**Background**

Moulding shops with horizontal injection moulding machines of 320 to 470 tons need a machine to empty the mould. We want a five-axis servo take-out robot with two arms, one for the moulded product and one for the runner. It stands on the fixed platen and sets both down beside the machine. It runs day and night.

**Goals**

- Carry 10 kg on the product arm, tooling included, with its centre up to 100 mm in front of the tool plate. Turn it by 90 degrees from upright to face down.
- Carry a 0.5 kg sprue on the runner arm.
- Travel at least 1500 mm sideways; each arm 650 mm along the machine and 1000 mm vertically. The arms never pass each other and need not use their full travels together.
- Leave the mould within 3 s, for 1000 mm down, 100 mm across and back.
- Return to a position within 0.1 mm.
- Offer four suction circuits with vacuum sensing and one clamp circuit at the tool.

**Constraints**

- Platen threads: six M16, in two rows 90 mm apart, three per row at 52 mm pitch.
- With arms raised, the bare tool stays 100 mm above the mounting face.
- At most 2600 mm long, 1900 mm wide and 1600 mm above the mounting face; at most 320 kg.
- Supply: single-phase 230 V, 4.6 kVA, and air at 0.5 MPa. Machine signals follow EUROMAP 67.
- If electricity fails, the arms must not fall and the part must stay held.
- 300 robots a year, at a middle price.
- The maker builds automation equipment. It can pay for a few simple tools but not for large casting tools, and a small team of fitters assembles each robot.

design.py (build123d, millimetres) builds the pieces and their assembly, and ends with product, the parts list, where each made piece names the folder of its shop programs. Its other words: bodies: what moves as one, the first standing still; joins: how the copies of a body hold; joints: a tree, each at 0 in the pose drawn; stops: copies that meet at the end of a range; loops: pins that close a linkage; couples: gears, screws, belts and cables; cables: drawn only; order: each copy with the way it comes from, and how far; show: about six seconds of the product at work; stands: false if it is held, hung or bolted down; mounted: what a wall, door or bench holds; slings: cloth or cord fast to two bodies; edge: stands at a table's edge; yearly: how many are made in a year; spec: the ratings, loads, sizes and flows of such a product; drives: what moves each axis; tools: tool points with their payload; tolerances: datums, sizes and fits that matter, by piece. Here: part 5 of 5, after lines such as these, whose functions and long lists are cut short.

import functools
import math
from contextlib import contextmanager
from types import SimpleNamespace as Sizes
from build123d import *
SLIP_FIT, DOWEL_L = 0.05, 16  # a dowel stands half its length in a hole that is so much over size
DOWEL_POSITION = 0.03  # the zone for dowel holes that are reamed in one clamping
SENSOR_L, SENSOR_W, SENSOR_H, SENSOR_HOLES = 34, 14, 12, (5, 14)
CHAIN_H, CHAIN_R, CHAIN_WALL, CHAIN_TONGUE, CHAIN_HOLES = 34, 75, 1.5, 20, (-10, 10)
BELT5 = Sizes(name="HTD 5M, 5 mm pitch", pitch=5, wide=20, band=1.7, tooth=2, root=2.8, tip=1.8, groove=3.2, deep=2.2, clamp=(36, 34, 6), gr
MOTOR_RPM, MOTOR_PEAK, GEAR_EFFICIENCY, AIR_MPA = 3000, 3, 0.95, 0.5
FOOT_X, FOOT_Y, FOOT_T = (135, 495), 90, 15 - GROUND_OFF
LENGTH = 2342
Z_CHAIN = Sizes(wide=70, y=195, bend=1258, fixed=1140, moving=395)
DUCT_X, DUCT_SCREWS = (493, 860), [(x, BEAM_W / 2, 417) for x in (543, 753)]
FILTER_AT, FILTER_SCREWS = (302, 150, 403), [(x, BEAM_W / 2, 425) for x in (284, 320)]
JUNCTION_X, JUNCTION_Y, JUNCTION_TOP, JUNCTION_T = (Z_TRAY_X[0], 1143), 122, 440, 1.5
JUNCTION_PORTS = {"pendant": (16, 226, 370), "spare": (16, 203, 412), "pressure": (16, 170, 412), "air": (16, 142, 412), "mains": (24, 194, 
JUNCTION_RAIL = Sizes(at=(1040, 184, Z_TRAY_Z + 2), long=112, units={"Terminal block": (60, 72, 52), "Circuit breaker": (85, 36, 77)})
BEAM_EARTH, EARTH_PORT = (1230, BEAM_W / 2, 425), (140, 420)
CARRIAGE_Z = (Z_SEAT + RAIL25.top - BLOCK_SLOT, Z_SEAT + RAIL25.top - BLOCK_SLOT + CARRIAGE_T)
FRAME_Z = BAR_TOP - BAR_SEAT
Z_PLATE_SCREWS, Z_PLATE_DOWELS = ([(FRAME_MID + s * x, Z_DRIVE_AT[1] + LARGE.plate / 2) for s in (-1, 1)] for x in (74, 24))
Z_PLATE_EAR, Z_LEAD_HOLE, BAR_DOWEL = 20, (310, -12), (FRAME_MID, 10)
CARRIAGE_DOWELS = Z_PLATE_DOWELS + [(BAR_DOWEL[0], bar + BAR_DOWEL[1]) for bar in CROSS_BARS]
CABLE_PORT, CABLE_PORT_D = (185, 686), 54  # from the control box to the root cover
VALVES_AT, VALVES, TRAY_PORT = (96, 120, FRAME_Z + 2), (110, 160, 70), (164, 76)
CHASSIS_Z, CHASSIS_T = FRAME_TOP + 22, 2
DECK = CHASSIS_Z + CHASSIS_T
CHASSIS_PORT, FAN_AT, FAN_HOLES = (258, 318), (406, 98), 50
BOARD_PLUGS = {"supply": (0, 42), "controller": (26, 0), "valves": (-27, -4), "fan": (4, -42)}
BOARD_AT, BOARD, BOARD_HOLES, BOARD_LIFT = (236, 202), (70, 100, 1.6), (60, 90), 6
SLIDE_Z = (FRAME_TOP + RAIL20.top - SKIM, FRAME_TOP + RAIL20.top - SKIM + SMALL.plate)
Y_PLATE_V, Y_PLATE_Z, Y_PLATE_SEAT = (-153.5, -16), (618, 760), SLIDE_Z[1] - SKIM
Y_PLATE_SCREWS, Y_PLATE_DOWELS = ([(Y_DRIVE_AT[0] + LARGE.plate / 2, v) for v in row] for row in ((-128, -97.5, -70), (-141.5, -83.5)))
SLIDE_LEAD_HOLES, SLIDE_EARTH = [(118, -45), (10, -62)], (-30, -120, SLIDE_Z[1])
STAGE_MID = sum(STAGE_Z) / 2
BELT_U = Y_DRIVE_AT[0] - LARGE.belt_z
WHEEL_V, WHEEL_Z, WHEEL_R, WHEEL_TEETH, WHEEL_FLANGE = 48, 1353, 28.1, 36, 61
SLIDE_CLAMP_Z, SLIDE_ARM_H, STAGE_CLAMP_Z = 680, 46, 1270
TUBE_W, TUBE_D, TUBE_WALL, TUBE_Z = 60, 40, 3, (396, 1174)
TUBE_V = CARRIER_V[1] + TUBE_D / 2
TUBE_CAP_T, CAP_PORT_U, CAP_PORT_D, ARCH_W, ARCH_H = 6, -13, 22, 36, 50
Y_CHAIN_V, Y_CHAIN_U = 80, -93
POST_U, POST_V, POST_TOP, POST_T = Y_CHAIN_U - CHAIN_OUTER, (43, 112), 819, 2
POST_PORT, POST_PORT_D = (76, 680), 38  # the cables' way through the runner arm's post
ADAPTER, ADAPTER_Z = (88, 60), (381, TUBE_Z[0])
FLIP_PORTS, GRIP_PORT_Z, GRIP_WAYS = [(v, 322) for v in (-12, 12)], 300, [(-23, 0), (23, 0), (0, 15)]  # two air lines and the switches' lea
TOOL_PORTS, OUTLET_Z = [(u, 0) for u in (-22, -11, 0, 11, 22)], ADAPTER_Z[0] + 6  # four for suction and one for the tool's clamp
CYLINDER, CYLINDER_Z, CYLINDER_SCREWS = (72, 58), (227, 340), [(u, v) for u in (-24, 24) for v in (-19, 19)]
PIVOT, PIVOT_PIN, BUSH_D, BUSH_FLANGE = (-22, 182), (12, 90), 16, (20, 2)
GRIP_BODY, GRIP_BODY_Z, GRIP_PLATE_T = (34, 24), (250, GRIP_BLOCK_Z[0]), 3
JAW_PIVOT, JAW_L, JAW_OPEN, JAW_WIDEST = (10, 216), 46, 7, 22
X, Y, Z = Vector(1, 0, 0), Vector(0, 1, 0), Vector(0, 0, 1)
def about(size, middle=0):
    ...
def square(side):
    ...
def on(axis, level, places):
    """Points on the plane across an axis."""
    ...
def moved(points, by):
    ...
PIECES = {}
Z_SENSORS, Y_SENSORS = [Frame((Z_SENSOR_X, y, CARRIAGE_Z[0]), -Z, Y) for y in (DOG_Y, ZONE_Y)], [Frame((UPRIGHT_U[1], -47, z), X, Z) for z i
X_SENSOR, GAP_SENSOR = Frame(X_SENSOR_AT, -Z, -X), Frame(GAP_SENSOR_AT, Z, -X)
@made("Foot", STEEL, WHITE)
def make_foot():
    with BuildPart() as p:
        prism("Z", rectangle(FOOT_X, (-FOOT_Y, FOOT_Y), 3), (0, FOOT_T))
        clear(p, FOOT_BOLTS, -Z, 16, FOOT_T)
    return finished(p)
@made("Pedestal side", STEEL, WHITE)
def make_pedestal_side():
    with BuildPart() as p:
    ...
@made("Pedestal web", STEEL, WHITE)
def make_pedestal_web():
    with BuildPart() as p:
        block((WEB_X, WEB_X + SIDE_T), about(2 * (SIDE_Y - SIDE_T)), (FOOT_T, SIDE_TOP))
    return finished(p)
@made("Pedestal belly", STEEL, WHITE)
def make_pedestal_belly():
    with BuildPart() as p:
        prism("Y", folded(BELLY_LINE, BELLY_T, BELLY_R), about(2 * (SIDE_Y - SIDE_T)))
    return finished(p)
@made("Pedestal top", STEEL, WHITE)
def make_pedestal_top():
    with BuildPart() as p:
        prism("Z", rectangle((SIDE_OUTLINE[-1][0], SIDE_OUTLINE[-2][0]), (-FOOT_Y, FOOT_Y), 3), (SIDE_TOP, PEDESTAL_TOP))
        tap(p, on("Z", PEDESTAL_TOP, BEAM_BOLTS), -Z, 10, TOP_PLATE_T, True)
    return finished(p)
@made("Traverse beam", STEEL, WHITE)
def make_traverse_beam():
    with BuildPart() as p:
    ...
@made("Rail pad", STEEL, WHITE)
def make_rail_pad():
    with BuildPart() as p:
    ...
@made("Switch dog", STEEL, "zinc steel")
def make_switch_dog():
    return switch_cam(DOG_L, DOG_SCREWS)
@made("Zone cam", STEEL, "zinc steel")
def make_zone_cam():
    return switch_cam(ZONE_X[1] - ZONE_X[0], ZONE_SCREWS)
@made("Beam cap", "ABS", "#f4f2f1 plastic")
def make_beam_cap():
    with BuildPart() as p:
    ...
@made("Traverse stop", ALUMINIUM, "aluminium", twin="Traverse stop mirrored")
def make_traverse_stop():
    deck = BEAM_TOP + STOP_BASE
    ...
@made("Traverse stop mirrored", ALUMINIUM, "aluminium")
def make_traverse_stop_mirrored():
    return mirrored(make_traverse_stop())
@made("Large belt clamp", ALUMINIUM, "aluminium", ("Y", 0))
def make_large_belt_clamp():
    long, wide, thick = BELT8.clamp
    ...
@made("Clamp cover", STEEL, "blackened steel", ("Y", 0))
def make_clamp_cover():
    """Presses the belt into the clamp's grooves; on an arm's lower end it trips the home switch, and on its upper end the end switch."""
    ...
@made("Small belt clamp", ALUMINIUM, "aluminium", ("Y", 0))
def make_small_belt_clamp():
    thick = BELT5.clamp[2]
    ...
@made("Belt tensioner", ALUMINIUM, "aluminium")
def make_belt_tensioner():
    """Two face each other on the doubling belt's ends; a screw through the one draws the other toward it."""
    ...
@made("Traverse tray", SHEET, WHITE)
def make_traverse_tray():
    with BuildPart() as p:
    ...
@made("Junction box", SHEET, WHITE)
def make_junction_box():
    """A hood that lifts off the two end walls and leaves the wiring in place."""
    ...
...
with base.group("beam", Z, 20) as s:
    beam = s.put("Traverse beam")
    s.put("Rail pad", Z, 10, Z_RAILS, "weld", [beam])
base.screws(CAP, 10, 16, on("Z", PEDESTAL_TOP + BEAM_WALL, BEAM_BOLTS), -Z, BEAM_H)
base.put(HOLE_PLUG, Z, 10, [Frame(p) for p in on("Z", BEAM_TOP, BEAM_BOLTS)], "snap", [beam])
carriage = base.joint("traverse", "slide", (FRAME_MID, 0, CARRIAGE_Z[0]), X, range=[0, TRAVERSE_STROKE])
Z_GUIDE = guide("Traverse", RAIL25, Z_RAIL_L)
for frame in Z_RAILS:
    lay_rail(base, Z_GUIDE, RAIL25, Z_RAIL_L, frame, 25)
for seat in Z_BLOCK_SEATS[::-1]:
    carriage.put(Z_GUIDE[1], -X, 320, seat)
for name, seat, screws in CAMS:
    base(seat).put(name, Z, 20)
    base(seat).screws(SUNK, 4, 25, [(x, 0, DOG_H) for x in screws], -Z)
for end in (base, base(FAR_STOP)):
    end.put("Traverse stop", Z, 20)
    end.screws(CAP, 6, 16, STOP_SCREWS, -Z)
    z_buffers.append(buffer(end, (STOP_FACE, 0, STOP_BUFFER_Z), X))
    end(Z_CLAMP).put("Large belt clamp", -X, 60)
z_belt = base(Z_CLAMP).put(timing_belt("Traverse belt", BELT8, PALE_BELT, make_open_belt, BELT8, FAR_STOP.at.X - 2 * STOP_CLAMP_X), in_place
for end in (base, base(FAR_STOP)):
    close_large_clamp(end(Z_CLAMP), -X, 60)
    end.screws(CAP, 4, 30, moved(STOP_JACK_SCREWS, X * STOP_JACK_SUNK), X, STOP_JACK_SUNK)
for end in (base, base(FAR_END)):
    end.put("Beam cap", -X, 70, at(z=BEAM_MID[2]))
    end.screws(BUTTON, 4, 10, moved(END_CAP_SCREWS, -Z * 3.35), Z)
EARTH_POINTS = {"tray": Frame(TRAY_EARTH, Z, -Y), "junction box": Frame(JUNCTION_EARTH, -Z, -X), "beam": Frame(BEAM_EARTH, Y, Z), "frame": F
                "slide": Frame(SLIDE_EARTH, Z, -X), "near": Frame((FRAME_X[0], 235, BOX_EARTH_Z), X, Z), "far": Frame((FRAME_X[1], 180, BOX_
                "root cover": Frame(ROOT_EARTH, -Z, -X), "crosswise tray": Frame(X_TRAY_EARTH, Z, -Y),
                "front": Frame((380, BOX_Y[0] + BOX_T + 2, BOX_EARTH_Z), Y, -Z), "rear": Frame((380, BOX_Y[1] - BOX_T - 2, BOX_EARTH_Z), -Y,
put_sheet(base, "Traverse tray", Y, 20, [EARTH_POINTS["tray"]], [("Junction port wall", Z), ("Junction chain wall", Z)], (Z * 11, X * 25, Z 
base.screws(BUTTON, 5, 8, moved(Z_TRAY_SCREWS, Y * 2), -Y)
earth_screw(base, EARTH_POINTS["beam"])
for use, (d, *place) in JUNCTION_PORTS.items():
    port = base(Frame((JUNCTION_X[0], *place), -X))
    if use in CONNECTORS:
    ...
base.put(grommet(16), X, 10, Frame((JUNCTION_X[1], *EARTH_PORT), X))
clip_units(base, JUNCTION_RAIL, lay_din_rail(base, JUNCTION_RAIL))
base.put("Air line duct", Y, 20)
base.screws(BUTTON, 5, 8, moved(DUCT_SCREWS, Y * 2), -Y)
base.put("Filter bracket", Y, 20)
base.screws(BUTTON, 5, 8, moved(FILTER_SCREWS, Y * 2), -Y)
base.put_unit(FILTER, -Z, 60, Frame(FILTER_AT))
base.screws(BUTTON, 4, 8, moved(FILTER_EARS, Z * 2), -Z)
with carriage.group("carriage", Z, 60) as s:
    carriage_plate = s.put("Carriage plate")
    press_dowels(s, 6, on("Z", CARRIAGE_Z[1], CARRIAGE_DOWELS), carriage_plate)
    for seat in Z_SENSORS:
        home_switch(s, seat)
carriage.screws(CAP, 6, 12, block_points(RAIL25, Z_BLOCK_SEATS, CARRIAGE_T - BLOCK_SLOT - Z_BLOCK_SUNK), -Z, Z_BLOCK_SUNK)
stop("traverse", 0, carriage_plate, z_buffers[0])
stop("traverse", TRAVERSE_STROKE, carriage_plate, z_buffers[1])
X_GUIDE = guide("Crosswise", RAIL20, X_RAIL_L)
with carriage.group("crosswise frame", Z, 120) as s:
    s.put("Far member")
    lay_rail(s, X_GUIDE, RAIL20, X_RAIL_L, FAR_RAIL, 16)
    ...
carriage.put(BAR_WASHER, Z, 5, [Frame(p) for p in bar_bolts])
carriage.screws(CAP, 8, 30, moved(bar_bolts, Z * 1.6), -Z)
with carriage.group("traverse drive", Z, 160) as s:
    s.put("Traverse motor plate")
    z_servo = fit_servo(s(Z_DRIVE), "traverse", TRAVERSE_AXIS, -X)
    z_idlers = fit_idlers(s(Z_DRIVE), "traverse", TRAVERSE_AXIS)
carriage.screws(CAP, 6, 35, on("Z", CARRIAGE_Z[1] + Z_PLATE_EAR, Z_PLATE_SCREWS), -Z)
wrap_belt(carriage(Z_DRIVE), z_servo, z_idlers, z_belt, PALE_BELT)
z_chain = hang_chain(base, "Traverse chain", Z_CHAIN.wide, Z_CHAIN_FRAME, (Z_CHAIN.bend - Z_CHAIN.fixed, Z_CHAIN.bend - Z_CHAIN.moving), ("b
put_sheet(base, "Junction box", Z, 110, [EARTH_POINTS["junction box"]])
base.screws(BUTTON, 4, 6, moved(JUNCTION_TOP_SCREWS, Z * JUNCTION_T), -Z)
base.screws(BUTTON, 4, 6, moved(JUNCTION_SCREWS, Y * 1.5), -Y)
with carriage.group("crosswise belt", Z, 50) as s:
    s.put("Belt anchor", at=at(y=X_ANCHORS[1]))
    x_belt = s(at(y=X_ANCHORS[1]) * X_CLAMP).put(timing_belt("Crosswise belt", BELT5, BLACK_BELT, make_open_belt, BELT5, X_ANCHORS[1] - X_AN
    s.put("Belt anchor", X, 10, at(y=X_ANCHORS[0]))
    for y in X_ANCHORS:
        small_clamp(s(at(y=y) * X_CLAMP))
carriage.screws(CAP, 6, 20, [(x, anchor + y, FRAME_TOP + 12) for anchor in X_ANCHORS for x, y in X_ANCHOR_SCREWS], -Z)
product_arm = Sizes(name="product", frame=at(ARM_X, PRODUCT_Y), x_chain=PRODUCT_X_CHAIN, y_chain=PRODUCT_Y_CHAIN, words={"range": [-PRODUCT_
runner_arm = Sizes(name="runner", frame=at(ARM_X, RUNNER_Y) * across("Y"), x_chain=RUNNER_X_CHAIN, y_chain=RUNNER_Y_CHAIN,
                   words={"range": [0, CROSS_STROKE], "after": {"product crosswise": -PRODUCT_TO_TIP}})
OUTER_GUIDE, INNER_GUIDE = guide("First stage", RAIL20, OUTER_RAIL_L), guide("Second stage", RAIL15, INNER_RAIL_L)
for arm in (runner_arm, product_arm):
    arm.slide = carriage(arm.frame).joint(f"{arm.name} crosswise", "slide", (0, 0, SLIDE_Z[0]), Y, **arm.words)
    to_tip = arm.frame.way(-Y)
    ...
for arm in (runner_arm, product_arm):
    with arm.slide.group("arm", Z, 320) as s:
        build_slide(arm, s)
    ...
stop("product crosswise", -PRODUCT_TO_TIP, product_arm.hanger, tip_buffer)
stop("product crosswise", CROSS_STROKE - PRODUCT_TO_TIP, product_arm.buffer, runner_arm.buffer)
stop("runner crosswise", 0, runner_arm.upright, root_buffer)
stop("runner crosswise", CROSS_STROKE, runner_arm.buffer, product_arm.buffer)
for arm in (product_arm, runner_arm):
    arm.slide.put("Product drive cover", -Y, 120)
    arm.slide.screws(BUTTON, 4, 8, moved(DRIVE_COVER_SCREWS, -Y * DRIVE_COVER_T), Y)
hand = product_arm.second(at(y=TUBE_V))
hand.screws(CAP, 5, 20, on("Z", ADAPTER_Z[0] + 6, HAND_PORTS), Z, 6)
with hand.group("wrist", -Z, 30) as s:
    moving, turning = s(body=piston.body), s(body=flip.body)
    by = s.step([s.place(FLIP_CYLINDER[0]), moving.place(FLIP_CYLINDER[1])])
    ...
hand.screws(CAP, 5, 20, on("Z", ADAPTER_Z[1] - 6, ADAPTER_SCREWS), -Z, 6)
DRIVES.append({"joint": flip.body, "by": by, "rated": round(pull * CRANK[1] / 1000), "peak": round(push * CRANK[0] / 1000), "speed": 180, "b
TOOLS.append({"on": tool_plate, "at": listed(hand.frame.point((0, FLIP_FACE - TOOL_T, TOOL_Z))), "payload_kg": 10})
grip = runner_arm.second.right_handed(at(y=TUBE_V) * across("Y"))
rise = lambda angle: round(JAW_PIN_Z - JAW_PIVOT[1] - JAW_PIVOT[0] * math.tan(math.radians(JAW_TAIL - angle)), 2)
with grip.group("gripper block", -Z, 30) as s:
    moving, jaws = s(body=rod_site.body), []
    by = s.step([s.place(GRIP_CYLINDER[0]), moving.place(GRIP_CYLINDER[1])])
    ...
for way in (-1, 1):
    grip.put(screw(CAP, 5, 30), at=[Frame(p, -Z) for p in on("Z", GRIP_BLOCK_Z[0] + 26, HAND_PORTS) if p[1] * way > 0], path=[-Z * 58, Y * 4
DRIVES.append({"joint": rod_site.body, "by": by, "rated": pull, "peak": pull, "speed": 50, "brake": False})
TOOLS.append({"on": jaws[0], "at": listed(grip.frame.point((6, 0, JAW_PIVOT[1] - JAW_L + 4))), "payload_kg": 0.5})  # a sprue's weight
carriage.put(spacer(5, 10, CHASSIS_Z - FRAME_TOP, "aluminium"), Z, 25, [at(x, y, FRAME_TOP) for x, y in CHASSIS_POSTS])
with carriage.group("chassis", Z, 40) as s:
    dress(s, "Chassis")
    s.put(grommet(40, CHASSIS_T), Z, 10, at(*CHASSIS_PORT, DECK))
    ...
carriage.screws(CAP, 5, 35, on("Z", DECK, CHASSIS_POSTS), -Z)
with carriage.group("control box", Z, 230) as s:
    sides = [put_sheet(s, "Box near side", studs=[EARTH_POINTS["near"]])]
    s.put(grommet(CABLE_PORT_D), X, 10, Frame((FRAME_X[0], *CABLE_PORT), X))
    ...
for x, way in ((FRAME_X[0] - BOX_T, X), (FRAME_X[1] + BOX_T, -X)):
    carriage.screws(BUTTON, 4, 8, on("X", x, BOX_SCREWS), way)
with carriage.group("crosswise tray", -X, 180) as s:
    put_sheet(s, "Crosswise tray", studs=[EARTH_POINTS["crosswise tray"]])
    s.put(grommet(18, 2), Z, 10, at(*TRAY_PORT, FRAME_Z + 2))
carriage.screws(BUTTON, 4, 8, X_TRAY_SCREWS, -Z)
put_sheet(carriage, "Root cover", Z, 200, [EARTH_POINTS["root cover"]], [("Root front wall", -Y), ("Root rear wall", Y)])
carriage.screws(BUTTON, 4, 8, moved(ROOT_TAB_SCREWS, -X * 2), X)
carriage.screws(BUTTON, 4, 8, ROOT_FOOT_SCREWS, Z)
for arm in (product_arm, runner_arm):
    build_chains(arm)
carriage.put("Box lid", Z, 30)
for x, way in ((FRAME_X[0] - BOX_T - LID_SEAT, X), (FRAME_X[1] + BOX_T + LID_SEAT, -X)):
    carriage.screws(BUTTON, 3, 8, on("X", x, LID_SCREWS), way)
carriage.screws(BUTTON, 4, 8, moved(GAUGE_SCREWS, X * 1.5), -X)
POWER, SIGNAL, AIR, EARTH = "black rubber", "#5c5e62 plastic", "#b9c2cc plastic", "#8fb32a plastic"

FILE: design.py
LANES = [tuple(X.rotate(Axis.Z, 360 / 7 * k) * r)[:2] for r, ks in ((7, range(7)), (0, [0]), (12.1, (1.5, 2.5, 5.5, 4.5, 0.5, 6.5)), (15.5, (2, 5))) for k in ks]


def headings(marks):
    """Each mark's direction: its own, or else the one between its neighbours."""
    ways = []
    for before, (_, point, way), after in zip(marks[:1] + marks, marks, marks[1:] + marks[-1:]):
        legs = [v.normalized() for v in (point - before[1], after[1] - point) if v.length]
        ways.append(way or (legs[0] + legs[-1]).normalized())
    return ways


def beside(lane, lead_in, trunk):
    """One cable's place in a bundle, which doesn't twist on its way to and from the trunk's first mark."""
    marks, placed = lead_in + trunk, {}
    ways = headings(marks)
    for order in (range(len(lead_in), len(marks)), range(len(lead_in), -1, -1)):
        side, last = Z, ways[len(lead_in)]
        for k in order:
            side, last = side - (last + ways[k]) * side.dot(ways[k]) / (1 + last.dot(ways[k])), ways[k]
            placed[k] = (marks[k][0], marks[k][1] + side * lane[0] + ways[k].cross(side) * lane[1], ways[k])
    return [placed[k] for k in range(len(marks))]


def cable(d, finish, *stretches):
    marks = [mark for stretch in stretches for mark in stretch]
    CABLES.append({"d": d, "finish": finish, "through": [[body, listed(point), listed(way)] for (body, point, _), way in zip(marks, headings(marks))]})


def back(marks):
    return [(body, point, way and -way) for body, point, way in marks[::-1]]


FREE_SOCKETS = {name: iter(points) for name, points in SOCKETS.items()}


def socket(name, rise=14, k=None):
    """Out of a unit's next free socket, or the one that is numbered."""
    point, way = next(FREE_SOCKETS[name]) if k is None else SOCKETS[name][k]
    return (base if name.split(",")[0] in JUNCTION_RAIL.units else carriage).route(point, Vector(point) + way * rise, way=way)


def out_of_drive():
    marks = socket("Drive unit", 10)
    x, y, z = marks[0][1]
    return marks + carriage.route((x - 24, y, z + 36), way=-X) + carriage.route((272, y, z + 22))


def board_plug(name):
    return carriage.route(*[(*moved([BOARD_PLUGS[name]], BOARD_AT)[0], DECK + BOARD_LIFT + BOARD[2] + z) for z in (8, 30)], way=Z)


def into_motor(servo, k, side):
    """Into a motor's power or encoder plug, from that side."""
    plug = servo.plugs[k]
    way = plug.x * math.copysign(1, plug.x.dot(side))
    return [(servo.site.body, plug.at + way * reach, -way) for reach in (16, 9)]


def into_switch(site, frame):
    return site(frame).route((-3, 0, SENSOR_H / 2), (0, 0, SENSOR_H / 2), way=X)


def into_ring(site, name):
    """Into the barrel of an earth point's ring terminal."""
    return site(EARTH_POINTS[name]).route((30, 0, 4), (14, 0, 3), way=-X)


def through_port(dx, dy):
    """Down through the chassis."""
    return carriage.route(*[(CHASSIS_PORT[0] + dx, CHASSIS_PORT[1] + dy, z) for z in (760, CHASSIS_Z - 20)], way=-Z)


def through_wall(a, b):
    """From the control box into the root cover."""
    y, z = CABLE_PORT[0] + a, CABLE_PORT[1] + b
    return carriage.route((200, y, z), (160, y, z), way=-X)


def earth_over_units(dy):
    """From the earth bar, round the drive unit, to the near side of the control box."""
    return socket("Earth bar", 20) + carriage.route((418, 150, 715), (380, 128 + dy, 750), (290, 132 + dy, 775), (262, 190, 795))


def doubling_cords(arm):
    """The steel cords in the doubling belt, from the slide's clamp over either wheel to the second stage's."""
    r = WHEEL_R + BELT5.band / 2
    for wheel, up in ((WHEEL_Z, 1), (2 * STAGE_MID - WHEEL_Z, -1)):
        marks = [(arm.slide, -r, SLIDE_CLAMP_Z, Z * up), (arm.first, -r, wheel, Z * up), (arm.first, 0, wheel + r * up, Y), (arm.first, r, wheel, -Z * up), (arm.second, r, STAGE_CLAMP_Z, -Z * up)]
        cable(1.2, "steel", *[site.route((BELT_U, WHEEL_V + v, z), way=way) for site, v, z, way in marks])


def arm_lines(arm, hand_lines, wall_y):
    slide, x, v = arm.slide, arm.x_chain.x, arm.frame.y
    to_chain = carriage.route((x, -30, 600), (x, -110, 559))
    to_wall = carriage.route((250, 205, 775), (236, CABLE_PORT[0] + 6 + wall_y, 720)) + through_wall(wall_y, wall_y) + carriage.route((132, 100, 668))
    turn = slide.route((-140, 50, 700)) if arm is product_arm else slide.route((-227, 55, 695), (-226, 62, 668)) + slide.route((POST_U - 12, POST_PORT[0] - 2, POST_PORT[1] - 4), (POST_U + 10, *POST_PORT), way=X)
    to_drives = turn + slide.route((-105, 58, 677), (-76, 15, 670), (-70, -45, 670), (-45, -71, 670), (-6, -73, 670))
    over_plate = slide.route((22, -96, 695), (24, -118, 740), (55, -120, 764), (100, -112, 762))
    trunk = lambda lane, *rest: beside(LANES[lane], to_wall + to_chain, arm.x_way + [mark for stretch in rest for mark in stretch])
    for k, d, finish in ((0, 7, POWER), (1, 5, SIGNAL)):
        cable(d, finish, out_of_drive(), trunk(8 + k, to_drives, over_plate), slide.route((160, -78 + 8 * k, 745), (215 + 55 * k, -60 + 8 * k, 741)), into_motor(arm.y_servo, k, v))
        cable(d, finish, out_of_drive(), trunk(10 + k, to_drives, over_plate), slide.route((142, -58 - 6 * k, 758), (162, -26 - 8 * k, 788)), into_motor(arm.x_servo, k, -v))
    (x_hole, y_hole), low, top = SLIDE_LEAD_HOLES, *SLIDE_Z
    cable(3, SIGNAL, out_of_drive(), trunk(12, to_drives, over_plate), slide.route((116, -60, 735)), slide.route((*x_hole, top + 20), (*x_hole, low + 3), way=-Z), into_switch(slide, X_SENSOR))
    cable(3, SIGNAL, out_of_drive(), trunk(13, to_drives), slide.route((*y_hole, top + 3), (*y_hole, 590), way=-Z), slide.route((34, -64, 552)), into_switch(slide, Y_SENSORS[0]))
    cable(3, SIGNAL, out_of_drive(), trunk(15 if arm is product_arm else 6, to_drives, over_plate[:1]), slide.route((28, -84, 755), (40, -64, 775)), into_switch(slide, Y_SENSORS[1]))
    if arm is runner_arm:
        cable(3, SIGNAL, out_of_drive(), trunk(5, to_drives, over_plate), slide.route((150, -62, 735), (168, -20, 700), (168, 45, 675), (160, 66, 662)), slide(GAP_SENSOR).route((3, -SENSOR_W / 2, SENSOR_H / 2)))
    cable(3, EARTH, earth_over_units(wall_y / 2), trunk(14 if arm is product_arm else 7, to_drives[:-1]), into_ring(slide, "slide"))
    up = slide.route((-150, 55, 710), (-149, 79, 732)) if arm is product_arm else turn[:-1] + slide.route((Y_CHAIN_U - CHAIN_R, Y_CHAIN_V, 705), way=Z)
    down = arm.second.route((CAP_PORT_U, TUBE_V, TUBE_Z[1] + 16), (CAP_PORT_U, TUBE_V, TUBE_Z[1] - 10), (0, TUBE_V, TUBE_Z[0] + 120), way=-Z)
    for lane, end in enumerate(hand_lines):
        if lane == 2:
            cable(4, SIGNAL, out_of_drive(), trunk(lane, up, arm.y_way, down), end)
        else:
            start = socket("Valve manifold")
            cable(6, AIR, start, carriage.route(start[0][1] + Vector(0, -28, 40), (x * 0.7 + 30, 5, 636 + lane), way=-Y), beside(LANES[lane], to_chain, arm.x_way + up + arm.y_way + down), end)
    doubling_cords(arm)


def into_elbow(site, seat, port):
    return site(seat).route((0, ELBOW_L + 16, port.arm), (0, ELBOW_L - 10, port.arm), way=-Y)


def down_the_tube(site, u, v, rise=40):
    return site.route((u, v, TUBE_Z[0] + rise), way=-Z)


# the gripper's lines go down through its block, the wrist's out through the tube's arch
arm_lines(runner_arm, [down_the_tube(grip, *way) + into_elbow(grip, seat, M5_PORT) for way, seat in zip(GRIP_WAYS, GRIP_ELBOWS)]
          + [down_the_tube(grip, *GRIP_WAYS[2]) + grip.route((*GRIP_WAYS[2], GRIP_BODY_Z[1]), (0, GRIP_BODY[1] / 2 + 1, GRIP_BODY_Z[1] - 25), way=-Z)], -6)
arm_lines(product_arm, [down_the_tube(hand, -2, 8, 84) + hand.route((0, 19, 438), (26, 39, 428), (51, 20, 412)) + into_elbow(hand, FLIP_ELBOWS[0], G1_8),
                        down_the_tube(hand, 6, 8, 74) + hand.route((7, 19, 424), (28, 38, 409), (49, 30, 393)) + into_elbow(hand, FLIP_ELBOWS[1], G1_8),
                        down_the_tube(hand, -10, 8, 70) + hand.route((-11, 20, 422), (-23, 35, 400), (-27, 34, 360), (-27, CYLINDER[1] / 2, CYLINDER_Z[1] - 10))]
          + [down_the_tube(hand, *port) + down_the_tube(hand, *port, 5) for port in TOOL_PORTS], 6)

# the traverse motor and its two switches, and the vacuum switches
for k, d, finish, lane in ((0, 7, POWER, (9, 9)), (1, 5, SIGNAL, (0, 14))):
    cable(d, finish, out_of_drive(), through_port(*lane), carriage.route((285, 325, 562), (335, 290 - 40 * (1 - k), 536)), into_motor(z_servo, k, -Z))
for seat, lane, side in zip(Z_SENSORS, ((2, 4), (-1, 8)), (1.6, -1.6)):
    x, y = Z_LEAD_HOLE[0], Z_LEAD_HOLE[1] + side
    cable(3, SIGNAL, out_of_drive(), through_port(*lane), carriage.route(*moved([(244, 250, 570), (238, 110, 552), (222, 70, 530), (214, 20, 530)], X * side), (232, y, 530), (x - 14, y, 534)),
          carriage.route((x, y, CARRIAGE_Z[1] - 1), (x, y, CARRIAGE_Z[0] + 3), way=-Z), carriage.route((x, (y + seat.at.Y) / 2, 495)) * (side < 0), into_switch(carriage, seat))
cable(5, SIGNAL, out_of_drive(), through_port(-8, 12), carriage.route((275, 335, 570), (340, 335, 560), (388, 260, 552), (390, 110, 550), (400, 68, 530), (440, 45, 530), (456, 0, 545)),
      carriage(GAUGE_SEATS[-1]).route((15, 0, -14), (4, 0, -9)))
for first, second in zip(GAUGE_SEATS, GAUGE_SEATS[1:]):
    for lead in (-2, 2):
        cable(3, SIGNAL, carriage(first).route((4, lead, -7), (24, lead, -14)), carriage(second).route((-4, lead, -7)))
for k, (seat, (a, b)) in enumerate(zip(GAUGE_SEATS[::-1], square(4.2))):  # each suction circuit's tube to its switch
    start, (x, y) = socket("Valve manifold"), moved([TRAY_PORT], (a, b))[0]
    cable(4, AIR, start, carriage.route((136 + a, (start[0][1].Y + y) / 2, 640 - 4 * k)), carriage.route((x, y, 600), (x, y, FRAME_Z + 2), way=-Z),
          carriage.route((x + 16 - 2 * a, y, 530 + a), (350, y + 8, 530 + a), (420, y, 530 + a), way=X), carriage.route((452 + b, 30, 536 + a), (453 + b, -30, 556 + a), way=-Y),
          carriage(seat).route((20, -14 + a, -14 + b), (3, -2, -6)))

# in the junction box: from the connectors and the pressure switch
def behind(use, dy=0, dz=0):
    _, y, z = JUNCTION_PORTS[use]
    return base.route(*[(JUNCTION_X[0] + CONNECTOR_L + x, y + dy, z + dz) for x in (0, 4)], way=X)


def from_filter(use, start, y, z):
    """Along the duct and through a grommet."""
    port = JUNCTION_PORTS[use][1:]
    return base.route(*[(FILTER_AT[0] + x, FILTER_AT[1], FILTER_AT[2] - start) for x in (22, 78)], (DUCT_X[0], y, z), (DUCT_X[1], y, z), (JUNCTION_X[0] - 6, *port), (JUNCTION_X[0] + 12, *port), way=X)


for k, dy in enumerate((0, 6)):
    cable(5, POWER, behind("mains", dy, 5 - dy), back(socket("Circuit breaker, near", 8, k)))
cable(5, EARTH, behind("mains", -4, -4), back(socket("Terminal block, near", 8, 4)))
cable(8, SIGNAL, behind("machine"), back(socket("Terminal block, near", 8, 1)))
cable(6, SIGNAL, behind("pendant"), base.route((982, 203, 359)), back(socket("Terminal block, near", 8, 3)))
cable(4, SIGNAL, from_filter("pressure", 12, 121, 393), back(socket("Terminal block, near", 8, 7)))

# the traverse chain
for d, finish, side, lane, start, last in (
        (12, POWER, 22, (-8, -8), socket("Circuit breaker, far", 8, 0), carriage.route((250, 255, 805), (258, 160, 805), (300, 88, 795)) + back(socket("Mains filter", 30))),
        (8, SIGNAL, 8, (3, -13), socket("Terminal block, far", 8, 4), back(out_of_drive())),
        (8, SIGNAL, -2, (11, -7), socket("Terminal block, far", 8, 3), back(out_of_drive())),
        (5, SIGNAL, -11, (2, -3), socket("Terminal block, far", 8, 2), carriage.route((268, 260, 790), (274, 140, 780), (296, 72, 745), (298, 70, 720)) + back(socket("Safety relay, far", 4))),
        (5, EARTH, -18, (-4, 3), socket("Terminal block, far", 8, 1), carriage.route((272, 345, 785), (300, 352, 765), (385, 350, 740), (420, 330, 715)) + back(socket("Earth bar", 20, 11))),
        (8, AIR, -27, (-13, 3), from_filter("air", 30, 112, 386) + base.route((1060, 150, 410), (1098, 164, 378)),
         carriage.route((243, 290, 715), (236, 250, 725), (222, 208, 695)) + through_wall(15, -8) + carriage.route((135, 190, 660)) + back(socket("Valve manifold")))):
    cable(d, finish, start, beside((0, -side), [], z_chain), carriage.route((335, Z_CHAIN.y + side + 5, 514), (262 + lane[0], 262 + lane[1], 530)), back(through_port(*lane))[:1 if finish == AIR else 2], last)


# inside the control box
def up_from(name, k, top):
    """Out of the end of a unit on the DIN rail, and up."""
    (x, y, z), way = SOCKETS[name][k]
    return socket(name, 4, k) + carriage.route(*[(x + way.X * 19, y, level) for level in (z + 16, top)], way=Z)


for k in range(2):
    cable(5, POWER, up_from("Branch breaker, far", k, 735), back(socket("Mains filter", 12)))
for k in (1, 2):
    cable(5, POWER, up_from("Contactor, far", k, 740), back(socket("Mains filter", 16, k + 3)))
    cable(5, POWER, up_from("Contactor, near", k, 740), carriage.route((225, 150 + 15 * k, 800)), back(out_of_drive()))
cable(3, POWER, socket("Contactor, near", 8, 0), carriage.route((184, 98, 698)), back(socket("Safety relay, near", 7, 1)))
cable(6, POWER, up_from("Branch breaker, near", 1, 745), carriage.route((198, 140, 785), (200, 245, 790)), back(socket("Power supply", 20)))
cable(3, POWER, socket("Safety relay, near", 6, 0), carriage.route((185, 73, 725), (190, 100, 778), (206, 150, 795), (208, 270, 798)), back(socket("Power supply", 20)))
cable(4, SIGNAL, socket("Safety relay, far", 4), carriage.route((298, 81, 720), (294, 90, 760), (276, 160, 795)), back(out_of_drive()))
cable(5, POWER, socket("Power supply", 40), back(out_of_drive()))
cable(5, POWER, socket("Braking resistor", 20), carriage.route((325, 360, 790), (342, 346, 820)), back(socket("Drive unit", 12, 29)))
cable(5, POWER, socket("Power supply", 20), carriage.route((222, 320, 790), (236, 262, 750)), back(board_plug("supply")))
cable(6, SIGNAL, out_of_drive(), carriage.route((268, 200, 790)), back(board_plug("controller")))
cable(6, SIGNAL, board_plug("valves"), carriage.route((200, CABLE_PORT[0] + 12, 697)), through_wall(12, 14)[1:], carriage.route((125, 190, 675)), back(socket("Valve manifold")))

# earth wires: from the terminal block to tray, junction box and beam, and from the earth bar to the filter, root cover, crosswise tray, the four walls and the frame
cable(3, EARTH, socket("Terminal block, far", 8, 0), into_ring(base, "tray"))
cable(3, EARTH, socket("Terminal block, far", 8, 6), base.route((1098, 160, 412)), into_ring(base, "junction box"))
cable(3, EARTH, socket("Terminal block, far", 8, 5), base.route(*[(JUNCTION_X[1] + x, *EARTH_PORT) for x in (-12, 6)], way=X), into_ring(base, "beam"))
cable(3, EARTH, socket("Earth bar", 20), carriage.route((416, 140, 735), (370, 95, 765)), back(socket("Mains filter", 16, 3)))
for name, b, way_down in (("root cover", 17, [(125, 183, 708)]), ("crosswise tray", 13, [(120, 205, 685), (80, 228, 620), (78, 235, 565)])):
    cable(3, EARTH, earth_over_units(b - 15), carriage.route((235, 195, 725)), through_wall(-6, b), carriage.route(*way_down), into_ring(carriage, name))
cable(3, EARTH, socket("Earth bar", 20), carriage.route((424, 150, 735), (430, 85, 762)), into_ring(carriage, "front"))
cable(3, EARTH, socket("Earth bar", 20), carriage.route((424, 240, 740)), into_ring(carriage, "far"))
cable(3, EARTH, socket("Earth bar", 20), carriage.route((424, 330, 735), (430, 365, 762)), into_ring(carriage, "rear"))
cable(3, EARTH, socket("Earth bar", 20), carriage.route((420, 335, 745), (380, 352, 750), (270, 352, 770), (200, 320, 772)), into_ring(carriage, "near"))
cable(3, EARTH, socket("Earth bar", 20), carriage.route((420, 330, 720), (385, 350, 725), (295, 350, 765), (272, 322, 790)), through_port(15, 2), carriage.route((290, 335, 575), (370, 365, 575)), into_ring(carriage, "frame"))
cable(3, POWER, board_plug("fan"), carriage.route((250, 154, 735), (280, 136, 752), (320, 126, 715), (360, 124, 672), (392, 134, 657)), carriage.route((FAN_AT[0], FAN_AT[1] + 30, DECK + 15)))


# ======================================================================== tolerances

def dowelled(points, way):
    """Dowel holes that start on a seat: they are placed from that seat and from the first two of them."""
    holes = [listed(Vector(p) + way * DOWEL_L / 4) for p in points]
    return {"datums": [listed(Vector(points[0]) + X * DOWEL_L / 4), *holes[:2]], "features": [{"at": at, "size": "H7", "position": DOWEL_POSITION} for at in holes]}


TOLERANCES = {"Carriage plate": dowelled(on("Z", CARRIAGE_Z[1], CARRIAGE_DOWELS), -Z),
              "Traverse motor plate": dowelled(on("Z", CARRIAGE_Z[1], Z_PLATE_DOWELS), Z),
              "Flip block": {"features": [{"at": [u, *PIVOT], "size": "H6"} for u in about(CYLINDER[0] / 2)]}}
for name, side in (("Product", 1), ("Runner", -1)):
    for plate, way in (("slide", -Z), ("motor", Z)):
        TOLERANCES[f"{name} {plate} plate"] = dowelled([(u, side * v, Y_PLATE_SEAT) for u, v in Y_PLATE_DOWELS], way)

def copies(name):
    part = PIECES[name].make()
    return [place * part for place in PLACES[name]]


if __name__ == "__main__":
    assembly = Compound(children=[
        *copies("Foot"),  # Foot
        *copies("Pedestal web"),  # Pedestal web
        *copies("Pedestal side"),  # Pedestal side
        *copies("Pedestal belly"),  # Pedestal belly
        *copies("Pedestal top"),  # Pedestal top
        *copies("Traverse beam"),  # Traverse beam
        *copies("Rail pad"),  # Rail pad
        *copies("Switch dog"),  # Switch dog
        *copies("Zone cam"),  # Zone cam
        *copies("Traverse stop"),  # Traverse stop
        *copies("Large belt clamp"),  # Large belt clamp
        *copies("Traverse stop mirrored"),  # Traverse stop mirrored
        *copies("Clamp cover"),  # Clamp cover
        *copies("Beam cap"),  # Beam cap
        *copies("Traverse tray"),  # Traverse tray
        *copies("Junction port wall"),  # Junction port wall
        *copies("Junction chain wall"),  # Junction chain wall
        *copies("Air line duct"),  # Air line duct
        *copies("Filter bracket"),  # Filter bracket
        *copies("Carriage plate"),  # Carriage plate
        *copies("Far member"),  # Far member
        *copies("Cross bar"),  # Cross bar
        *copies("Near member"),  # Near member
        *copies("Tray bar"),  # Tray bar
        *copies("Traverse chain hanger"),  # Traverse chain hanger
        *copies("Traverse motor plate"),  # Traverse motor plate
        *copies("Large idler axle"),  # Large idler axle
        *copies("Large idler"),  # Large idler
        *copies("Junction box"),  # Junction box
        *copies("Belt anchor"),  # Belt anchor
        *copies("Small belt clamp"),  # Small belt clamp
        *copies("Jack block"),  # Jack block
        *copies("Block hanger mirrored"),  # Block hanger mirrored
        *copies("Block hanger"),  # Block hanger
        *copies("Runner slide plate"),  # Runner slide plate
        *copies("Runner upright"),  # Runner upright
        *copies("Upright web"),  # Upright web
        *copies("Buffer pad"),  # Buffer pad
        *copies("Runner motor plate"),  # Runner motor plate
        *copies("Buffer block"),  # Buffer block
        *copies("Small idler axle"),  # Small idler axle
        *copies("Small idler"),  # Small idler
        *copies("First stage"),  # First stage
        *copies("Stage carrier mirrored"),  # Stage carrier mirrored
        *copies("Carrier rib"),  # Carrier rib
        *copies("Second stage"),  # Second stage
        *copies("Stage strip"),  # Stage strip
        *copies("Wheel block"),  # Wheel block
        *copies("Stage end plate mirrored"),  # Stage end plate mirrored
        *copies("Stage end plate"),  # Stage end plate
        *copies("Stage belt arm"),  # Stage belt arm
        *copies("Belt tensioner"),  # Belt tensioner
        *copies("Slide belt arm"),  # Slide belt arm
        *copies("Second stage cap"),  # Second stage cap
        *copies("Runner chain head"),  # Runner chain head
        *copies("Arm cover"),  # Arm cover
        *copies("Product slide plate"),  # Product slide plate
        *copies("Product upright"),  # Product upright
        *copies("Product motor plate"),  # Product motor plate
        *copies("Stage carrier"),  # Stage carrier
        *copies("Product chain head"),  # Product chain head
        *copies("Frame end plate"),  # Frame end plate
        *copies("Product drive cover"),  # Product drive cover
        *copies("Runner drive cover"),  # Runner drive cover
        *copies("Wrist adapter"),  # Wrist adapter
        *copies("Wrist head"),  # Wrist head
        *copies("Wrist yoke"),  # Wrist yoke
        *copies("Flip block"),  # Flip block
        *copies("Wrist cheek"),  # Wrist cheek
        *copies("Stop bar"),  # Stop bar
        *copies("Cheek tie"),  # Cheek tie
        *copies("Wrist cheek mirrored"),  # Wrist cheek mirrored
        *copies("Tool plate"),  # Tool plate
        *copies("Gripper block"),  # Gripper block
        *copies("Rod eye"),  # Rod eye
        *copies("Gripper plate"),  # Gripper plate
        *copies("Gripper jaw"),  # Gripper jaw
        *copies("Chassis"),  # Chassis
        *copies("Output board"),  # Output board
        *copies("Box near side"),  # Box near side
        *copies("Box front"),  # Box front
        *copies("Box rear"),  # Box rear
        *copies("Box far side"),  # Box far side
        *copies("Crosswise tray"),  # Crosswise tray
        *copies("Root cover"),  # Root cover
        *copies("Root front wall"),  # Root front wall
        *copies("Root rear wall"),  # Root rear wall
        *copies("Product chain post"),  # Product chain post
        *copies("Runner chain post"),  # Runner chain post
        *copies("Runner chain tab"),  # Runner chain tab
        *copies("Box lid"),  # Box lid
        *copies("Gauge panel"),  # Gauge panel
        *copies("Hole plug"),  # Hole plug
        *copies("Traverse rail"),  # Traverse rail
        *copies("Traverse rail block"),  # Traverse rail block
        *copies("Buffer"),  # Buffer
        *copies("Traverse belt"),  # Traverse belt
        *copies("Clinch nut M4"),  # Clinch nut M4
        *copies("Earth stud"),  # Earth stud
        *copies("Contact washer"),  # Contact washer
        *copies("Earth ring terminal"),  # Earth ring terminal
        *copies("Earth ring sleeve"),  # Earth ring sleeve
        *copies("Earth washer"),  # Earth washer
        *copies("Earth nut"),  # Earth nut
        *copies("Pendant connector"),  # Pendant connector
        *copies("Connector nut M16"),  # Connector nut M16
        *copies("Blind grommet 16"),  # Blind grommet 16
        *copies("Grommet 16"),  # Grommet 16
        *copies("Mains connector"),  # Mains connector
        *copies("Connector nut M24"),  # Connector nut M24
        *copies("Machine connector"),  # Machine connector
        *copies("DIN rail 112"),  # DIN rail 112
        *copies("Terminal block"),  # Terminal block
        *copies("Circuit breaker"),  # Circuit breaker
        *copies("Filter-regulator"),  # Filter-regulator
        *copies("Regulator knob"),  # Regulator knob
        *copies("Regulator gauge"),  # Regulator gauge
        *copies("Dowel pin 6x16"),  # Dowel pin 6x16
        *copies("Home switch"),  # Home switch
        *copies("Crosswise rail"),  # Crosswise rail
        *copies("Washer M8"),  # Washer M8
        *copies("Traverse reducer housing"),  # Traverse reducer housing
        *copies("Traverse reducer input"),  # Traverse reducer input
        *copies("Traverse reducer output"),  # Traverse reducer output
        *copies("Large key"),  # Large key
        *copies("Large pulley"),  # Large pulley
        *copies("Traverse motor stator"),  # Traverse motor stator
        *copies("Traverse motor rotor"),  # Traverse motor rotor
        *copies("Bearing 6001 inner ring"),  # Bearing 6001 inner ring
        *copies("Bearing 6001 outer ring"),  # Bearing 6001 outer ring
        *copies("Spacer 12x12"),  # Spacer 12x12
        *copies("Large axle washer"),  # Large axle washer
        *copies("Traverse belt loop"),  # Traverse belt loop
        *copies("Traverse chain"),  # Traverse chain
        *copies("Traverse chain end"),  # Traverse chain end
        *copies("Crosswise belt"),  # Crosswise belt
        *copies("Crosswise rail block"),  # Crosswise rail block
        *copies("Dowel pin 5x16"),  # Dowel pin 5x16
        *copies("Vertical reducer housing"),  # Vertical reducer housing
        *copies("Vertical reducer input"),  # Vertical reducer input
        *copies("Vertical reducer output"),  # Vertical reducer output
        *copies("Vertical motor stator"),  # Vertical motor stator
        *copies("Vertical motor rotor"),  # Vertical motor rotor
        *copies("Crosswise reducer housing"),  # Crosswise reducer housing
        *copies("Crosswise reducer input"),  # Crosswise reducer input
        *copies("Crosswise reducer output"),  # Crosswise reducer output
        *copies("Small key"),  # Small key
        *copies("Small pulley"),  # Small pulley
        *copies("Crosswise motor stator"),  # Crosswise motor stator
        *copies("Crosswise motor rotor"),  # Crosswise motor rotor
        *copies("Bearing 6900 inner ring"),  # Bearing 6900 inner ring
        *copies("Bearing 6900 outer ring"),  # Bearing 6900 outer ring
        *copies("Spacer 10x10"),  # Spacer 10x10
        *copies("Small axle washer"),  # Small axle washer
        *copies("Arm home switch"),  # Arm home switch
        *copies("Gap switch"),  # Gap switch
        *copies("First stage rail"),  # First stage rail
        *copies("Second stage rail"),  # Second stage rail
        *copies("First stage rail block"),  # First stage rail block
        *copies("Second stage rail block"),  # Second stage rail block
        *copies("Doubling wheel"),  # Doubling wheel
        *copies("Spacer 12x8"),  # Spacer 12x8
        *copies("Spacer 12x2"),  # Spacer 12x2
        *copies("Wheel pin"),  # Wheel pin
        *copies("Doubling belt"),  # Doubling belt
        *copies("Vertical belt"),  # Vertical belt
        *copies("Cable bush"),  # Cable bush
        *copies("Vertical belt loop"),  # Vertical belt loop
        *copies("Crosswise belt loop"),  # Crosswise belt loop
        *copies("Hose barb"),  # Hose barb
        *copies("Wrist cylinder"),  # Wrist cylinder
        *copies("Wrist piston rod"),  # Wrist piston rod
        *copies("Crank pin"),  # Crank pin
        *copies("Wrist pin"),  # Wrist pin
        *copies("Wrist bush"),  # Wrist bush
        *copies("Stop lock nut"),  # Stop lock nut
        *copies("Wrist speed control"),  # Wrist speed control
        *copies("Gripper cylinder"),  # Gripper cylinder
        *copies("Gripper piston rod"),  # Gripper piston rod
        *copies("Gripper speed control"),  # Gripper speed control
        *copies("Jaw pin"),  # Jaw pin
        *copies("Jaw pivot"),  # Jaw pivot
        *copies("Spacer 5x22"),  # Spacer 5x22
        *copies("Clinch nut M3"),  # Clinch nut M3
        *copies("Grommet 40"),  # Grommet 40
        *copies("Drive unit"),  # Drive unit
        *copies("Power supply"),  # Power supply
        *copies("Mains filter"),  # Mains filter
        *copies("Braking resistor"),  # Braking resistor
        *copies("Earth bar"),  # Earth bar
        *copies("DIN rail 88"),  # DIN rail 88
        *copies("Fan"),  # Fan
        *copies("Spacer 3x6"),  # Spacer 3x6
        *copies("Safety relay"),  # Safety relay
        *copies("Branch breaker"),  # Branch breaker
        *copies("Contactor"),  # Contactor
        *copies("Grommet 54"),  # Grommet 54
        *copies("Lid washer"),  # Lid washer
        *copies("Grommet 18"),  # Grommet 18
        *copies("Valve manifold"),  # Valve manifold
        *copies("Product arm chain"),  # Product arm chain
        *copies("Product arm chain end"),  # Product arm chain end
        *copies("Product crosswise chain"),  # Product crosswise chain
        *copies("Product crosswise chain end"),  # Product crosswise chain end
        *copies("Grommet 38"),  # Grommet 38
        *copies("Runner arm chain"),  # Runner arm chain
        *copies("Runner arm chain end"),  # Runner arm chain end
        *copies("Runner crosswise chain"),  # Runner crosswise chain
        *copies("Runner crosswise chain end"),  # Runner crosswise chain end
        *copies("Vacuum switch"),  # Vacuum switch
        *copies("Cap screw M10x16"),  # Cap screw M10x16
        *copies("Cap screw M4x12"),  # Cap screw M4x12
        *copies("Cap screw M4x16"),  # Cap screw M4x16
        *copies("Cap screw M4x20"),  # Cap screw M4x20
        *copies("Cap screw M4x30"),  # Cap screw M4x30
        *copies("Cap screw M4x50"),  # Cap screw M4x50
        *copies("Cap screw M5x10"),  # Cap screw M5x10
        *copies("Cap screw M5x16"),  # Cap screw M5x16
        *copies("Cap screw M5x20"),  # Cap screw M5x20
        *copies("Cap screw M5x25"),  # Cap screw M5x25
        *copies("Cap screw M5x30"),  # Cap screw M5x30
        *copies("Cap screw M5x35"),  # Cap screw M5x35
        *copies("Cap screw M5x40"),  # Cap screw M5x40
        *copies("Cap screw M6x12"),  # Cap screw M6x12
        *copies("Cap screw M6x16"),  # Cap screw M6x16
        *copies("Cap screw M6x20"),  # Cap screw M6x20
        *copies("Cap screw M6x25"),  # Cap screw M6x25
        *copies("Cap screw M6x35"),  # Cap screw M6x35
        *copies("Cap screw M8x20"),  # Cap screw M8x20
        *copies("Cap screw M8x30"),  # Cap screw M8x30
        *copies("Countersunk screw M4x12"),  # Countersunk screw M4x12
        *copies("Countersunk screw M4x16"),  # Countersunk screw M4x16
        *copies("Countersunk screw M4x20"),  # Countersunk screw M4x20
        *copies("Countersunk screw M4x25"),  # Countersunk screw M4x25
        *copies("Countersunk screw M5x16"),  # Countersunk screw M5x16
        *copies("Countersunk screw M5x20"),  # Countersunk screw M5x20
        *copies("Countersunk screw M5x25"),  # Countersunk screw M5x25
        *copies("Countersunk screw M5x35"),  # Countersunk screw M5x35
        *copies("Countersunk screw M6x16"),  # Countersunk screw M6x16
        *copies("Countersunk screw M6x20"),  # Countersunk screw M6x20
        *copies("Countersunk screw M6x45"),  # Countersunk screw M6x45
        *copies("Nylon-patch button screw M3x12"),  # Nylon-patch button screw M3x12
        *copies("Nylon-patch button screw M3x20"),  # Nylon-patch button screw M3x20
        *copies("Nylon-patch button screw M3x6"),  # Nylon-patch button screw M3x6
        *copies("Nylon-patch button screw M3x8"),  # Nylon-patch button screw M3x8
        *copies("Nylon-patch button screw M4x10"),  # Nylon-patch button screw M4x10
        *copies("Nylon-patch button screw M4x12"),  # Nylon-patch button screw M4x12
        *copies("Nylon-patch button screw M4x30"),  # Nylon-patch button screw M4x30
        *copies("Nylon-patch button screw M4x6"),  # Nylon-patch button screw M4x6
        *copies("Nylon-patch button screw M4x8"),  # Nylon-patch button screw M4x8
        *copies("Nylon-patch button screw M5x10"),  # Nylon-patch button screw M5x10
        *copies("Nylon-patch button screw M5x8"),  # Nylon-patch button screw M5x8
        *copies("Set screw M4x6"),  # Set screw M4x6
        *copies("Set screw M5x12"),  # Set screw M5x12
        *copies("Set screw M6x25"),  # Set screw M6x25
        *copies("Set screw M8x16"),  # Set screw M8x16
    ])

product = {
    "name": "Five-axis servo take-out robot with two telescopic arms",
    "yearly": 300,
    "pieces": {name: PIECES[name].entry for name in PLACES},
    "bodies": BODIES,
    "joins": JOINS,
    "joints": JOINTS,
    "stops": STOPS,
    "loops": LOOPS,
    "couples": COUPLES,
    "slings": SLINGS,
    "drives": DRIVES,
    "tools": TOOLS,
    "cables": CABLES,
    "order": ORDER,
    "tolerances": TOLERANCES,
    "show": [
        {"move": {"product crosswise": 300, "runner crosswise": 200, "product vertical": 480, "runner vertical": 480}, "seconds": 1.1},
        {"move": {"product crosswise": 380, "runner crosswise": 130, "gripper piston": rise(0)}, "seconds": 0.4},
        {"move": {"product crosswise": 300, "runner crosswise": 200}, "seconds": 0.3},
        {"move": {"product vertical": 0, "runner vertical": 0}, "seconds": 0.7},
        {"move": {"traverse": 1500, "product crosswise": 100, "wrist": 90}, "seconds": 1.3},
        {"move": {"product vertical": 400, "runner vertical": 200, "gripper piston": rise(JAW_WIDEST)}, "seconds": 0.7},
        {"move": {"product vertical": 0, "runner vertical": 0}, "seconds": 0.6},
        {"move": {"traverse": 0, "product crosswise": 0, "runner crosswise": 0, "wrist": 0, "gripper piston": 0}, "seconds": 1.3}],
    "stands": False,
    "mounted": [foot],
    "edge": [0, -1, FOOT_Y],
    "spec": {"size": [LENGTH, 1681, 1426.5], "grams": 277000, "volts": 230, "watts": 4600,  # the rating is 4.6 kVA
             "flows": [{"of": "air", "bar": 10 * AIR_MPA, "bore": 2.5, "in": listed(hand.frame.point((*port, ADAPTER_Z[1] + 16))), "out": listed(hand.frame.point(Vector(mouth) + way * 2))}
                       for port, mouth, way in AIR_WAYS]},
}
